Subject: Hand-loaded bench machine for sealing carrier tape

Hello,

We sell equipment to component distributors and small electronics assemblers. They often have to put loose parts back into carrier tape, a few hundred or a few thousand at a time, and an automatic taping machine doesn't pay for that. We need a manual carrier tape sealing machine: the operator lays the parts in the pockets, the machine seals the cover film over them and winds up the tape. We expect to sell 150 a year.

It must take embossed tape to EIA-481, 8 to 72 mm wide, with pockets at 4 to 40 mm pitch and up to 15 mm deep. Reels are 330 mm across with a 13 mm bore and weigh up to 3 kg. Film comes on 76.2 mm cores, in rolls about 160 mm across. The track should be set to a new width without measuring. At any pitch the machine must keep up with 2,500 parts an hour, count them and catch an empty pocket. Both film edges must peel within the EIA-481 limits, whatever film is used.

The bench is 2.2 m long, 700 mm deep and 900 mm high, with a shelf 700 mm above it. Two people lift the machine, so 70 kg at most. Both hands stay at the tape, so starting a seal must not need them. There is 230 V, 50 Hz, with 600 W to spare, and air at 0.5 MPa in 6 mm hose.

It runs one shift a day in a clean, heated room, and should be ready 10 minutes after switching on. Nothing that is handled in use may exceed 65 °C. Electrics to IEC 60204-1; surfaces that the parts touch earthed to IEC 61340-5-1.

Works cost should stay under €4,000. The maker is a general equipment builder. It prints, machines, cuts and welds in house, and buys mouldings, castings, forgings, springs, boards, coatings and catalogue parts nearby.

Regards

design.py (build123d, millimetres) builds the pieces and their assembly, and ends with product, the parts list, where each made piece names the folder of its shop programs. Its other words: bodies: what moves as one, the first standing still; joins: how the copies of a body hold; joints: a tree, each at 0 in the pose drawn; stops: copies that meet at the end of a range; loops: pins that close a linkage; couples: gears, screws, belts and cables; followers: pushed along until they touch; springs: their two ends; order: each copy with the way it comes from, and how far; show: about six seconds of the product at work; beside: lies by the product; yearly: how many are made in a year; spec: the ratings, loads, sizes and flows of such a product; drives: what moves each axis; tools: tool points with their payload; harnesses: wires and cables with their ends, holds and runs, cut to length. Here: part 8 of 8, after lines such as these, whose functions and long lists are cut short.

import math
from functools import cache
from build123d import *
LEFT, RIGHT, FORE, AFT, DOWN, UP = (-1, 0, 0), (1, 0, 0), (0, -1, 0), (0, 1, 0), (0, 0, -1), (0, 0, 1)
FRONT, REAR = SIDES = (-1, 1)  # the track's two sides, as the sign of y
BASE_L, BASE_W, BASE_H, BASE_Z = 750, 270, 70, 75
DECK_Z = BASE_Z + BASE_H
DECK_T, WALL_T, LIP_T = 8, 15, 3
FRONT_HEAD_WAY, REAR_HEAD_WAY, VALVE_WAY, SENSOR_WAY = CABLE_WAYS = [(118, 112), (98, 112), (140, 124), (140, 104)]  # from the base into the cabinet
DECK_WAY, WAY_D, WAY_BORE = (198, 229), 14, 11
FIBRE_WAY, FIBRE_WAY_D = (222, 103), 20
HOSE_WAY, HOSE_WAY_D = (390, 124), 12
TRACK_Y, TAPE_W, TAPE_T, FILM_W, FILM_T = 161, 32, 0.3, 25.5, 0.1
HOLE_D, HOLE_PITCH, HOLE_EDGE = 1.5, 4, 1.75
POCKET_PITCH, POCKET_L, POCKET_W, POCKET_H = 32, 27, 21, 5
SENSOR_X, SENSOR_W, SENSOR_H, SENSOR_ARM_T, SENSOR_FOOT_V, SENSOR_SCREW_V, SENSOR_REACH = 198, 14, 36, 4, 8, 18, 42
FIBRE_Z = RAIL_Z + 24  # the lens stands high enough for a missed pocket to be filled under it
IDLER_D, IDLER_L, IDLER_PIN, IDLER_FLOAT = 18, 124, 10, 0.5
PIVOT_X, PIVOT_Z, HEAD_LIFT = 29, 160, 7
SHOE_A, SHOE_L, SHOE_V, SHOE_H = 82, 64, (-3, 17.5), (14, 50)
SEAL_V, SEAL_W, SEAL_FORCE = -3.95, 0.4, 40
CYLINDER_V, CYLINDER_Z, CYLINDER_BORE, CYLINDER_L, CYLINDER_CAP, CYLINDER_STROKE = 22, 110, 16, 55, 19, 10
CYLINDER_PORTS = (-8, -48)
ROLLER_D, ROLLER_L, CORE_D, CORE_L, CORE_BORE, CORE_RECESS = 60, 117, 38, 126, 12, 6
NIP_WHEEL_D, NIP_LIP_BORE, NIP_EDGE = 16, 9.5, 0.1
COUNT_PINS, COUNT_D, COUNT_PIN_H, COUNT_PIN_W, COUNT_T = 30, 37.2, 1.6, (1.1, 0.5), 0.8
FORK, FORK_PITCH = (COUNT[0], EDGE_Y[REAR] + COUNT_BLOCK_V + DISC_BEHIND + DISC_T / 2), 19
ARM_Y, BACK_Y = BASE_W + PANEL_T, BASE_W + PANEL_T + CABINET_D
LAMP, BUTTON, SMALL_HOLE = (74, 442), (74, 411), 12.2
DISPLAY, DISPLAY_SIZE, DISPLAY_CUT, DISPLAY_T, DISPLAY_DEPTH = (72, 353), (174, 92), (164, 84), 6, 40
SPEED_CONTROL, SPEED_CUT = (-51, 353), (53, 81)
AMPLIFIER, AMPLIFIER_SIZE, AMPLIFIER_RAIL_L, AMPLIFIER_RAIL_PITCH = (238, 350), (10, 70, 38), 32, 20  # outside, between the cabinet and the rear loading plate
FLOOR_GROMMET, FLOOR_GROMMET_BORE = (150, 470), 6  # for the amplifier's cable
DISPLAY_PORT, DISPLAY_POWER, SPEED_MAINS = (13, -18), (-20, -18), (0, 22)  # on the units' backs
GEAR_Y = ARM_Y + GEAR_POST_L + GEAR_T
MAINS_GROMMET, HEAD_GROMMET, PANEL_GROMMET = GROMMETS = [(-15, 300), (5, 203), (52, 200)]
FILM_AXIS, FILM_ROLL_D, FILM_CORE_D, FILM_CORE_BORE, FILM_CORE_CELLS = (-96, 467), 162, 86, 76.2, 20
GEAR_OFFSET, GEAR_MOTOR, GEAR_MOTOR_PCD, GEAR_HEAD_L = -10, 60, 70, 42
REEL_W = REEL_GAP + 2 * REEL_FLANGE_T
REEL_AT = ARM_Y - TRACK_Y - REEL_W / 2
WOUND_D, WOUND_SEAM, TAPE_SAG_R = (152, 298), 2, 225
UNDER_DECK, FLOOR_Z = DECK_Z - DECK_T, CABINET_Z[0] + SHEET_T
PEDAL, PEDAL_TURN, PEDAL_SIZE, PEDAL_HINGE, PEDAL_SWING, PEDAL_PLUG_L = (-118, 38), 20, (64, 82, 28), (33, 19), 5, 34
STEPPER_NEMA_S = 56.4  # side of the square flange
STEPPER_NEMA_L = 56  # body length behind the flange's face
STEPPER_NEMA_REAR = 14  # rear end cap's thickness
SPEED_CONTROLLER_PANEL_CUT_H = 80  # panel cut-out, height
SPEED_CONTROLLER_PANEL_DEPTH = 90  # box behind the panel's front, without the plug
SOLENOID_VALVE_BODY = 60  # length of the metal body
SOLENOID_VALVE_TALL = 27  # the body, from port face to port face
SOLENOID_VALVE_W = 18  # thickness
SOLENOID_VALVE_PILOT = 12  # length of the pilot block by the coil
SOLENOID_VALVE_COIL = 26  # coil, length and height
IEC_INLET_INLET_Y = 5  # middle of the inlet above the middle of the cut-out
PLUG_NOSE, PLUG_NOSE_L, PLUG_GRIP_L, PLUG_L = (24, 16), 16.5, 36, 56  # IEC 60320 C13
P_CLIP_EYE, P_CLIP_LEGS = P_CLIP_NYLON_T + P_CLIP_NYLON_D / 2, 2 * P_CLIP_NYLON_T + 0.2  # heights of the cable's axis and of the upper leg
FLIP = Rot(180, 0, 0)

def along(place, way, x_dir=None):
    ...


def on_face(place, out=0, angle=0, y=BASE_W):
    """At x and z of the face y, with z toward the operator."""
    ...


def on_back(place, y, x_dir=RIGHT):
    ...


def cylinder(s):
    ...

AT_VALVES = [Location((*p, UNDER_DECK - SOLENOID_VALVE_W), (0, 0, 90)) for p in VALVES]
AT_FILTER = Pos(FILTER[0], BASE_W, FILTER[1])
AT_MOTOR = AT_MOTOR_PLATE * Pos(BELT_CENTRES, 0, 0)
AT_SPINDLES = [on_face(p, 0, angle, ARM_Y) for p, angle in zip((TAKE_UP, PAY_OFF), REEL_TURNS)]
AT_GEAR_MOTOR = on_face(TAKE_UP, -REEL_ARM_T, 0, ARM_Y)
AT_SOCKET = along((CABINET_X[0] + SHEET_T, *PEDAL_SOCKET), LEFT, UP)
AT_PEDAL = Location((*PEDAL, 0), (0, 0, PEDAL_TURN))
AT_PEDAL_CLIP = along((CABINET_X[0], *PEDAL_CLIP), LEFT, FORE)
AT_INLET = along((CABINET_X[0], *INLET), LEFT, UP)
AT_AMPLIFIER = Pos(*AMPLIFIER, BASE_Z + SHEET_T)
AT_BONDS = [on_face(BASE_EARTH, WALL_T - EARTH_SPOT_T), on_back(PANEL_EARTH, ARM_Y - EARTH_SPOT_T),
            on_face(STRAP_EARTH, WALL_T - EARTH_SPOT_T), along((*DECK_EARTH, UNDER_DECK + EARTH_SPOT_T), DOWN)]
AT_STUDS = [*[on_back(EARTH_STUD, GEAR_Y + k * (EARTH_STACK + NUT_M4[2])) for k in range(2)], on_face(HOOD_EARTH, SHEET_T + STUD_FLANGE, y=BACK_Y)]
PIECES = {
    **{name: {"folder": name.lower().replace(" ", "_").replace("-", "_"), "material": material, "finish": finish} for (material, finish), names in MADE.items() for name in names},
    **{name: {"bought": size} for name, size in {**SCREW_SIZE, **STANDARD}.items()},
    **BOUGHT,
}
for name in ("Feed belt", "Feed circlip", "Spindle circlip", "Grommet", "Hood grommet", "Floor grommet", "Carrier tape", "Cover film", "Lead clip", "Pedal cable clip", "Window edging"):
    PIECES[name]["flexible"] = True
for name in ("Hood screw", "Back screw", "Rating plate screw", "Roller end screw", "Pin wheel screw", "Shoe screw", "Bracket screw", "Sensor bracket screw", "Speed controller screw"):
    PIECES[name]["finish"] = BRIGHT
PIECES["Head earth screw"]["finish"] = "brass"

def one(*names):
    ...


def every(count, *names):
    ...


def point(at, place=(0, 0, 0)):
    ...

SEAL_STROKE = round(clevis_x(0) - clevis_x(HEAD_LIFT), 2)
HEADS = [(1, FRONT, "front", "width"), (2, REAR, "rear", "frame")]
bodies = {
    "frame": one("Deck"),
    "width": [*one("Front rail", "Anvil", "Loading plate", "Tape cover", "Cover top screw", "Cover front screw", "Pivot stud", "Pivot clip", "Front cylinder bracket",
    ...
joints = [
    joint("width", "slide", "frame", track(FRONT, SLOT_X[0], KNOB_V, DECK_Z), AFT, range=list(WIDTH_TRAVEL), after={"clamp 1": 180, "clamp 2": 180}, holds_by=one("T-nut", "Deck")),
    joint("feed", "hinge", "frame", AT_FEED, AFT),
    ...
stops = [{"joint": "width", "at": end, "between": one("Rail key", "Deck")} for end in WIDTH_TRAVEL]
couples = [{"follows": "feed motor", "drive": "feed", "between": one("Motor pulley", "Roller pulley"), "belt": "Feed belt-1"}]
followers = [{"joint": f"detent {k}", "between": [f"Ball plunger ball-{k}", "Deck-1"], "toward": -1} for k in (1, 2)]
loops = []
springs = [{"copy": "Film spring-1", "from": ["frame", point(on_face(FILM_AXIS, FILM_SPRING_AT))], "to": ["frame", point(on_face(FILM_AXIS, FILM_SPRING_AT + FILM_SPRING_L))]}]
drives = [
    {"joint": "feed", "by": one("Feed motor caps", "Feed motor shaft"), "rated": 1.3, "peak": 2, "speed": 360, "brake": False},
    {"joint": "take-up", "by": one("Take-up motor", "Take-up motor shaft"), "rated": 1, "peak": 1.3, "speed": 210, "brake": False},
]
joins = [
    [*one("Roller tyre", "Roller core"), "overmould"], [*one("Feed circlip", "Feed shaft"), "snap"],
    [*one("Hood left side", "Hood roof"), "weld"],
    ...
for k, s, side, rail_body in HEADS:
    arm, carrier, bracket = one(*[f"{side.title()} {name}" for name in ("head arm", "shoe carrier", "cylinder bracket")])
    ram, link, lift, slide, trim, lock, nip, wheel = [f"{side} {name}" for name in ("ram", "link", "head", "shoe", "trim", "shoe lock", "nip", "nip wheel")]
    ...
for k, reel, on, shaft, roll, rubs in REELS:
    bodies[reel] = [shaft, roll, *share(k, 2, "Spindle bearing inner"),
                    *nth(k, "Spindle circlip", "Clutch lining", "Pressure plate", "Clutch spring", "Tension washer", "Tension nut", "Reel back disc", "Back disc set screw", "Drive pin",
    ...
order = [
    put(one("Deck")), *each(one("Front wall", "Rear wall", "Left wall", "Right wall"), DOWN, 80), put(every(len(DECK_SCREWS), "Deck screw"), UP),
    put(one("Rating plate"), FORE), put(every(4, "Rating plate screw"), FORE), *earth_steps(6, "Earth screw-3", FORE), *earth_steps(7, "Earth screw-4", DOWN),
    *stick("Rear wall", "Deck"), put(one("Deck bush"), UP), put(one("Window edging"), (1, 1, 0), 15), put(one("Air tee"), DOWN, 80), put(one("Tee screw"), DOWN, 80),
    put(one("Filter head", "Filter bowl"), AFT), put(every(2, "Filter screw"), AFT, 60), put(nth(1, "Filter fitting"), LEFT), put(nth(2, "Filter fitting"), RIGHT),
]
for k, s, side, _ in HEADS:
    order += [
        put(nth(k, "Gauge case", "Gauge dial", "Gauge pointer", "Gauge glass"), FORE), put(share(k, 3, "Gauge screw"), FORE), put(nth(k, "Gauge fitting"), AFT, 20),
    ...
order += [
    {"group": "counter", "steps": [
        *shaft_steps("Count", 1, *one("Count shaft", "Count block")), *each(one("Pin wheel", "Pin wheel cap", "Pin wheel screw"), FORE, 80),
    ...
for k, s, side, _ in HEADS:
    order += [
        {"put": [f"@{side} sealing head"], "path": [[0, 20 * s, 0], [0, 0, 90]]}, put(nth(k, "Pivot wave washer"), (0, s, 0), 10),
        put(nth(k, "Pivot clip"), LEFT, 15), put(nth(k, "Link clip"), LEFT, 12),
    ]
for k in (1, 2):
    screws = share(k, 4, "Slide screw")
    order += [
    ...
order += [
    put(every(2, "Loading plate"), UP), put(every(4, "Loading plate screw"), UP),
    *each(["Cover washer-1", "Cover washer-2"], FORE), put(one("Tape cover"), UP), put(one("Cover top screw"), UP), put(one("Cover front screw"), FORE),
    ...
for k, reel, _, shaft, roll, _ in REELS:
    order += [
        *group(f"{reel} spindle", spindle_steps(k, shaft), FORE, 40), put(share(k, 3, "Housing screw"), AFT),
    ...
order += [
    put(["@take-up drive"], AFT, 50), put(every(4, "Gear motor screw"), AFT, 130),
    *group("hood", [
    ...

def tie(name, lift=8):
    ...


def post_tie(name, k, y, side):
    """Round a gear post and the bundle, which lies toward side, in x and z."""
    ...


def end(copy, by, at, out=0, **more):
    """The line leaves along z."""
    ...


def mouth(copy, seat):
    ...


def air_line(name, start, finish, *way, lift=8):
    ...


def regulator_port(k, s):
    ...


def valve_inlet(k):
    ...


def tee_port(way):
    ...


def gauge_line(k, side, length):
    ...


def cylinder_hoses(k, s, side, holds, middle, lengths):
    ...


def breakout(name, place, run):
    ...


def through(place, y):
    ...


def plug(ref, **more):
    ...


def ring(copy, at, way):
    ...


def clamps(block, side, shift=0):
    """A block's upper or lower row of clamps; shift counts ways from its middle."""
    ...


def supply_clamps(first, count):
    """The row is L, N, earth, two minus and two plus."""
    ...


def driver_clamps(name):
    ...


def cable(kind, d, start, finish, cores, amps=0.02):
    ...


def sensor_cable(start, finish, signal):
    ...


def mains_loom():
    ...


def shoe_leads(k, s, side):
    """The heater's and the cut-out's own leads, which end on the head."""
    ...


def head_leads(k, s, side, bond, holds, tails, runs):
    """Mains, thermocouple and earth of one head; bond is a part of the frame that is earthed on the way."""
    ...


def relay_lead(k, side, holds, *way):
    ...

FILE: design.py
def panel_loom():
    display, wire = on_face(DISPLAY, -DISPLAY_DEPTH), "0.25 mm2 "
    return {
        "name": "Panel loom", "after": "Gear plate screw-1",
        "ends": {"J3": plug("J3"), "J4": plug("J4"), "port": end("Display case-1", "D-sub 9", display * Pos(*DISPLAY_PORT, 0) * FLIP, row=list(RIGHT)),
                 "power": end("Display case-1", "pluggable 3.81 2", display * Pos(*DISPLAY_POWER, 0) * FLIP, row=list(RIGHT)),
                 **{name.lower(): end(f"{name} body-1", "solder", on_back(p, BASE_W + 24), row=list(RIGHT), pitch=4) for name, p in (("Lamp", LAMP), ("Button", BUTTON))}},
        "holds": breakout("board", (24, 470, 186), LEFT) | tie("gear front", 9) | tie("gear upper") | tie("display"),
        "runs": [["J3", 50, "board"], ["J4", 70, "board"], {"via": ["board", 170, through(PANEL_GROMMET, GEAR_Y), [62, 378, 220], "gear front"], "cover": "spiral"},
                 ["gear front", 105, "port"], ["gear front", 130, "power"], {"via": ["gear front", 67, "gear upper", 120, [92, 365, 362], "display"], "cover": "sleeve"},
                 ["display", 75, "lamp"], ["display", 42, "button"]],
        "wires": [["+24V", "J3.1", "power.1", wire + "red", 0.17], ["GND", "J3.2", "power.2", wire + "black", 0.17], ["+24V", "J4.1", "lamp.1", wire + "red", 0.015],
                  ["LAMP", "J4.2", "lamp.2", wire + "white", 0.015], ["START", "J4.3", "button.1", wire + "green", 0.005], ["GND", "J4.4", "button.2", wire + "black", 0.005]],
        "cables": [cable("3x0.14 screened cable", 4, "J3", "port", [("TX", 3, 2, "white"), ("RX", 4, 3, "green"), ("GND", 5, 5, "brown")])],
    }


def valve_cables():
    gland = along((SOLENOID_VALVE_BODY / 2 + SOLENOID_VALVE_PILOT + SOLENOID_VALVE_COIL + 8, SOLENOID_VALVE_TALL / 2 + 14, SOLENOID_VALVE_W / 2), RIGHT)
    return {
        "name": "Valve cables", "after": "Gear plate screw-1",
        "ends": {"J5": plug("J5", fitted_in_place=True), **{f"coil {k}": end(f"Valve coil-{k}", "lead", AT_VALVES[k - 1] * gland) for k in (1, 2)}},
        "holds": tie("rear valve") | tie("valves") | tie("deck rear") | tie("floor front") | tie("floor rear"),
        "runs": [["coil 2", 130, [HOSE_WAY[0], 228, 116], "rear valve", 110, "valves"], ["coil 1", 48, "valves"], ["valves", 76, [200, 210, 127], "deck rear"],
                 ["deck rear", 150, [142, 232, 126], through(VALVE_WAY, BASE_W), "floor front", 148, [126, GEAR_Y, 85], "floor rear", 112, [40, 464, 108], "J5"]],
        "cables": [cable("2x0.25 cable", 4.2, "J5", f"coil {k}", [("+24V", 2 * k - 1, 1, "brown"), (f"VALVE{k}", 2 * k, 2, "blue")], 0.13) for k in (1, 2)],
    }


def amplifier_end(by, way):
    return end("Fibre amplifier-1", by, AT_AMPLIFIER * along((0, 0, 18), way), AMPLIFIER_SIZE[1] / 2)


def sensor_loom():
    return {
        "name": "Sensor loom", "after": "Fibre amplifier-1",
        "ends": {"J6": plug("J6", fitted_in_place=True), "fork": end("Fork sensor-1", "lead", along((FORK[0], FORK[1] + 4.5, DECK_Z + 15), LEFT), 4),
                 "head": end("Fibre head-1", "lead", Pos(SENSOR_X, TRACK_Y, FIBRE_Z), 22), "ports": amplifier_end("spring", FORE)},
        "holds": breakout("bush", (*DECK_WAY, UNDER_DECK), DOWN) | tie("sensor front", 7) | tie("sensor rear", 7),
        "runs": [["head", 190, [198, 195, 250], "bush"], ["fork", 50, [200, 238, 162], "bush"], ["bush", 116, through(FIBRE_WAY, BASE_W - WALL_T / 2), "ports"],
                 ["bush", 235, [172, 222, 101], through(SENSOR_WAY, BASE_W), "sensor front", 138, [132, 455, 84], "sensor rear", 135, [25, 478, 108], "J6"]],
        "cables": [sensor_cable("J6", "fork", "FORK"),
                   *[{"kind": f"black fibre, {way}", "d": 2.2, "colour": "black", "from": "ports", "to": "head"} for way in ("sending", "receiving")]],
    }


# 230 V, 2 A: detachable cord, fused inlet, main switch, terminals; from there the 24 V supply, the speed controller with the take-up motor, and the temperature controllers.
# Each 150 W heater: selector, controller's alarm contact, solid state relay, terminal, the head's terminal block, the thermal cut-out on the shoe; its screened thermocouple cable runs in the same sleeve.
# 24 V, 4.5 A: stepper driver and control board; behind the board's fuse the display, both sensors, the lamp and both valves. Pedal and start button are inputs of the board.
# Air, 5 bar: filter, tee, and for each head a regulator with gauge, a 5/2 valve and a cylinder.
harnesses = [
    air_line("Supply hose", mouth("Filter fitting-1", AT_FILTER * along((-20, 20, 0), LEFT)), tee_port(AFT), 150, [420, 302, 120], through(HOSE_WAY, BASE_W - WALL_T / 2), "air supply", 148),
    air_line("Front regulator hose", tee_port(LEFT), regulator_port(1, 1), 150, [310, 68, 124]),
    air_line("Rear regulator hose", tee_port(RIGHT), regulator_port(2, -1), 110),
    air_line("Front valve hose", regulator_port(1, -1), valve_inlet(1), 112, [136, 60, 104], "front feed", 93, [226, 80, 118], "front inlet", 150, [332, 80, 120], [362, 102, 122], lift=10),
    air_line("Rear valve hose", regulator_port(2, 1), valve_inlet(2), 145, [616, 80, 112], "rear inlet", 58),
    gauge_line(1, "Front", 170),
    gauge_line(2, "Rear", 170),
    cylinder_hoses(1, FRONT, "Front", tie("front hoses", 10) | tie("front outlets", 14), [["front hoses", 162, "front outlets"]], (141, 178, 83, 84)),
    cylinder_hoses(2, REAR, "Rear", tie("rear hoses", 10) | tie("hose wall", 10) | tie("rear outlets", 14), [["rear hoses", 270, "hose wall", 125, "rear outlets"]], (112, 150, 125, 115)),
    mains_loom(),
    head_leads(1, FRONT, "Front", ring("Earth screw-2", AT_BONDS[1], LEFT),
               tie("window") | tie("deck") | tie("front way") | tie("front panel") | tie("front probe", 6) | post_tie("post", 4, 360, (-1, 1)) | tie("front heater"), (44, 34, 86), [
        {"via": ["clip", 185, [6, 78, 170], [35, 55, 156], [84, 44, 146], [100, 30, 127], "window", 150, [162, 65, 126], "deck",
                 225, [122, 215, 112], through(FRONT_HEAD_WAY, BASE_W), [119, 300, 130], "front way", 66, "front panel"], "cover": "pink sleeve"},
        ["front panel", 36, "bond"], ["front panel", 140, "front probe", 145, [80, 375, 400], "input"],
        {"via": ["front panel", 120, "post", 110, "front heater", 125, [20, GEAR_Y - 24, 218], "fan"], "cover": "sleeve"}]),
    head_leads(2, REAR, "Rear", ring("Earth screw-1", AT_BONDS[0], UP),
               tie("rear way") | tie("rear panel") | tie("rear probe", 6) | post_tie("post", 4, 348, (-1, -1)) | tie("rear heater"), (60, 34, 62), [
        {"via": ["clip", 265, [12, 238, 170], [45, 244, 156], [86, 236, 146], [98, 236, 120], through(REAR_HEAD_WAY, BASE_W), [98, 300, 130], "rear way", 66, "rear panel"],
         "cover": "pink sleeve"},
        ["bond", 130, [88, 245, 112], through(REAR_HEAD_WAY, BASE_W), [95, 298, 125], "rear way"], ["rear panel", 145, "rear probe", 115, [138, 372, 396], "input"],
        {"via": ["rear panel", 115, "post", 120, "rear heater", 140, [50, GEAR_Y - 16, 218], [10, GEAR_Y - 30, 204], "fan"], "cover": "sleeve"}]),
    shoe_leads(1, FRONT, "Front"),
    shoe_leads(2, REAR, "Rear"),
    {"name": "Deck earth", "after": "Earth screw-4", "ends": {"wall": ring("Earth screw-3", AT_BONDS[2], UP), "deck": ring("Earth screw-4", AT_BONDS[3], AFT)},
     "runs": [["wall", 70, "deck"]], "wires": [["PE", "wall.1", "deck.1", "0.75 mm2 green-yellow"]]},
    relay_lead(1, "Front", {}, 150),
    relay_lead(2, "Rear", tie("supply top"), 125, "supply top", 70),
    panel_loom(),
    valve_cables(),
    sensor_loom(),
    {"name": "24 V feed", "after": "Board screw-1", "ends": {"supply": supply_clamps(3, 4), "driver": driver_clamps("power"), "J1": plug("J1")}, "holds": tie("low voltage"),
     "runs": [["supply", 76, "low voltage"], ["low voltage", 90, [70, 452, 152], "driver"], ["low voltage", 125, [55, 462, 165], "J1"]],
     "wires": [["GND", "supply.1", "driver.1", "0.75 mm2 black", 2], ["+24V_IN", "supply.3", "driver.2", "0.75 mm2 red", 2],
               ["GND", "supply.2", "J1.2", "0.5 mm2 black", 0.5], ["+24V_IN", "supply.4", "J1.1", "0.5 mm2 red", 0.5]]},
    {"name": "Step lead", "after": "Board screw-1", "ends": {"J2": plug("J2"), "driver": driver_clamps("signal")}, "runs": [["J2", 72, "driver"]],
     "wires": [[net, f"J2.{k + 1}", f"driver.{k + 1}", f"0.25 mm2 {colour}", 0.015] for k, (net, colour) in enumerate(
         (("+5V", "orange"), ("STEP", "white"), ("+5V", "orange"), ("DIR", "grey"), ("+5V", "orange"), ("ENABLE", "violet")))]},
    {"name": "Feed motor leads", "after": "Gear plate screw-1",
     "ends": {"motor": end("Feed motor leads-1", "lead", AT_MOTOR * along((0, -STEPPER_NEMA_S / 2, 0.6 * STEPPER_NEMA_REAR - STEPPER_NEMA_L), FORE), 12), "driver": driver_clamps("motor")},
     "holds": tie("motor leads"), "runs": [{"via": ["motor", 70, "motor leads", 90, [46, 434, 112], "driver"], "cover": "sleeve"}],
     "wires": [[net, f"driver.{k + 1}", f"motor.{k + 1}", f"AWG22 {colour}", 2.8] for k, (net, colour) in enumerate((("A+", "black"), ("A-", "green"), ("B+", "red"), ("B-", "blue")))]},
    {"name": "Amplifier cable", "after": "Fibre amplifier-1", "ends": {"J7": plug("J7", fitted_in_place=True), "amplifier": amplifier_end("lead", AFT)},
     "holds": tie("under floor", 7) | tie("amplifier cable", 7),
     "runs": [["amplifier", 108, [230, 425, 80], "under floor", 158, [*FLOOR_GROMMET, FLOOR_Z], [110, 474, 98], "amplifier cable", 138, [0, 482, 104], "J7"]],
     "cables": [sensor_cable("J7", "amplifier", "POCKET")]},
    {"name": "Take-up motor cable", "after": "Gear motor screw-1",
     "ends": {"motor": end("Take-up motor-1", "lead", AT_GEAR_MOTOR * along(((GEAR_MOTOR - 1) / 2, GEAR_OFFSET, -GEAR_HEAD_L - 10), RIGHT)),
              "controller": end("Speed controller-1", "lead", on_back((SPEED_CONTROL[0], SPEED_CONTROL[1] + 14 - SPEED_CONTROLLER_PANEL_CUT_H / 2), BASE_W + SPEED_CONTROLLER_PANEL_DEPTH), 21)},
     "holds": tie("arm end") | tie("arm root") | post_tie("post", 2, 352, (1, -1)),
     "runs": [["motor", 93, "arm end", 147, "arm root", 150, [-72, 308, 228], "post", 117, "controller"]],
     "cables": [cable("6x0.5 cable", 6.5, "controller", "motor", [(net, k, k, colour) for k, (net, colour) in enumerate(
         (("U1", "black"), ("U2", "blue"), ("Z2", "brown"), ("TACH1", "white"), ("TACH2", "grey"), ("PE", "green-yellow")), 1)], 0.2)]},
    {"name": "Hood earth", "after": "Earth nut-3", "ends": {"hood": ring("Hood stud-1", AT_STUDS[2], RIGHT), "earth": {**clamps("Earth block-1", UP, -2.5), "after": "@hood"}},
     "runs": [["hood", 130, "earth"]], "wires": [["PE", "earth.1", "hood.1", "0.75 mm2 green-yellow"]]},
    {"name": "Socket lead", "after": "Socket nut-1", "holds": tie("hood front", 6) | tie("hood rear", 6),
     "ends": {"socket": end("Pedal socket-1", "solder", AT_SOCKET * along((0, 1, -10.5), AFT), row=list(UP), pitch=7.6), "J8": plug("J8", after="@hood")},
     "runs": [{"via": ["socket", 85, "hood front", 114, "hood rear", 72, "J8"], "cover": "sleeve"}],
     "wires": [["PEDAL", "J8.1", "socket.1", "0.25 mm2 white", 0.005], ["GND", "J8.2", "socket.2", "0.25 mm2 black", 0.005]]},
    {"name": "Pedal cable",
     "ends": {"pedal": end("Pedal base-1", "lead", AT_PEDAL * along((0, PEDAL_SIZE[1] / 2 - 2, 10), AFT)), "plug": end("Pedal socket-1", "M12 2", AT_SOCKET, PEDAL_PLUG_L, drawn="Pedal plug-1")},
     "holds": tie("pedal cable") | {"clip": {"by": "Pedal cable clip-1", "at": point(AT_PEDAL_CLIP, (0, 0, P_CLIP_EYE)), "along": list(DOWN)}},
     "runs": [["plug", 135, [-162, 330, 287], [-135, 368, 287], "pedal cable", 135, "clip", 2200,  # reaches the floor under the loading place; the spare lies behind the cabinet
               [-114, 490, 70], [-60, 535, 3], [150, 540, 3], [235, 590, 3], [160, 650, 3], [-150, 655, 3], [-325, 622, 3], [-395, 570, 3],
               [-355, 380, 3], [-340, 230, 3], [-320, 150, 3], [-280, 142, 3], [-256, 196, 3], [-225, 206, 3], [-188, 177, 3], [-155, 126, 3], "pedal"]],
     "cables": [cable("2x0.5 cable", 5, "pedal", "plug", [("PEDAL", 1, 1, "brown"), ("GND", 2, 2, "blue")], 0.005)]},
    {"name": "Mains cord",
     "ends": {"plug": end("Mains inlet-1", "C13", AT_INLET * Pos(0, IEC_INLET_INLET_Y), PLUG_L, drawn="Mains plug-1"), "mains": {"by": "open", "at": [0, BACK_Y + 90, 3], "out": list(LEFT)}},
     "holds": tie("mains cord"),
     "runs": [["plug", 150, [-186, 336, 324], [-146, 368, 324], "mains cord", 505, [-120, 540, 250], [-110, 580, 70], [-55, 600, 5], "mains"]],
     "cables": [cable("3x0.75 cable", 5.7, "mains", "plug", [("L IN", 1, 1, "brown"), ("N IN", 2, 2, "blue"), ("PE", 3, 3, "green-yellow")], 2)]},
]


# The work cycle: index one pocket, then seal while the tape stands

def cycle(n):
    run = n * POCKET_PITCH
    wheels = {"count wheel": COUNT_PINS * HOLE_PITCH / math.pi, "take-up": WOUND_D[0], "supply reel": WOUND_D[1], "film roll": FILM_ROLL_D, "film roller": IDLER_D,
              "entry roller": IDLER_D, "feed": ROLLER_D, "front nip wheel": NIP_WHEEL_D, "rear nip wheel": NIP_WHEEL_D}
    return [
        {"move": {"pedal": PEDAL_SWING}, "seconds": 0.2},
        {"move": {"pedal": 0, **{name: round(math.degrees(2 * run / d), 1) for name, d in wheels.items()}}, "seconds": 0.8},
        {"move": {"front ram": SEAL_STROKE, "rear ram": SEAL_STROKE}, "seconds": 0.5},
        {"move": {"front ram": 0, "rear ram": 0}, "seconds": 0.5},
    ]


product = {
    "name": "Manual carrier tape sealing machine",
    "yearly": 150,
    "pieces": PIECES,
    "bodies": bodies,
    "joins": joins,
    "joints": joints,
    "stops": stops,
    "loops": loops,
    "couples": couples,
    "followers": followers,
    "springs": springs,
    "drives": drives,
    "tools": [{"on": f"Reel-{k + 1}", "at": point(at, (0, 0, REEL_AT + REEL_W / 2)), "payload_kg": 3} for k, at in enumerate(AT_SPINDLES)],
    "beside": one("Pedal base", "Pedal treadle"),
    "order": order,
    "harnesses": harnesses,
    "show": [step for n in (1, 2, 3) for step in cycle(n)],
    "spec": {
        "grams": 55000,
        "size": [1710, 565, 570],  # without reels
        "volts": 230,
        "watts": 450,
        "hot": {copy: 200 for copy in every(2, "Heater")},
        "work": [{"drive": f"{side} ram", "by": "fluid", "out": f"{side} head", "travel": HEAD_LIFT, "newtons": SEAL_FORCE * SHOE_A, "rated": 72} for _, _, side, _ in HEADS],
        "loads": [{"joint": "feed", "newton_metres": 1.3}, *[{"joint": f"{side} ram", "newtons": 108} for _, _, side, _ in HEADS]],
        "flows": [{"of": "air", "bar": 5, "in": point(AT_FILTER, (35, 20, 0)), "out": point(cylinder(s), (CYLINDER_CAP / 2, 0, CYLINDER_PORTS[1])), "bore": 2} for s in SIDES],
        "mates": [*[[f"Reel back disc-{k + 1}", "reel arbor", point(at, (0, 0, REEL_AT)), list(FORE)] for k, at in enumerate(AT_SPINDLES)], ["Rear rail-1", "tape track 32"]],
    },
}
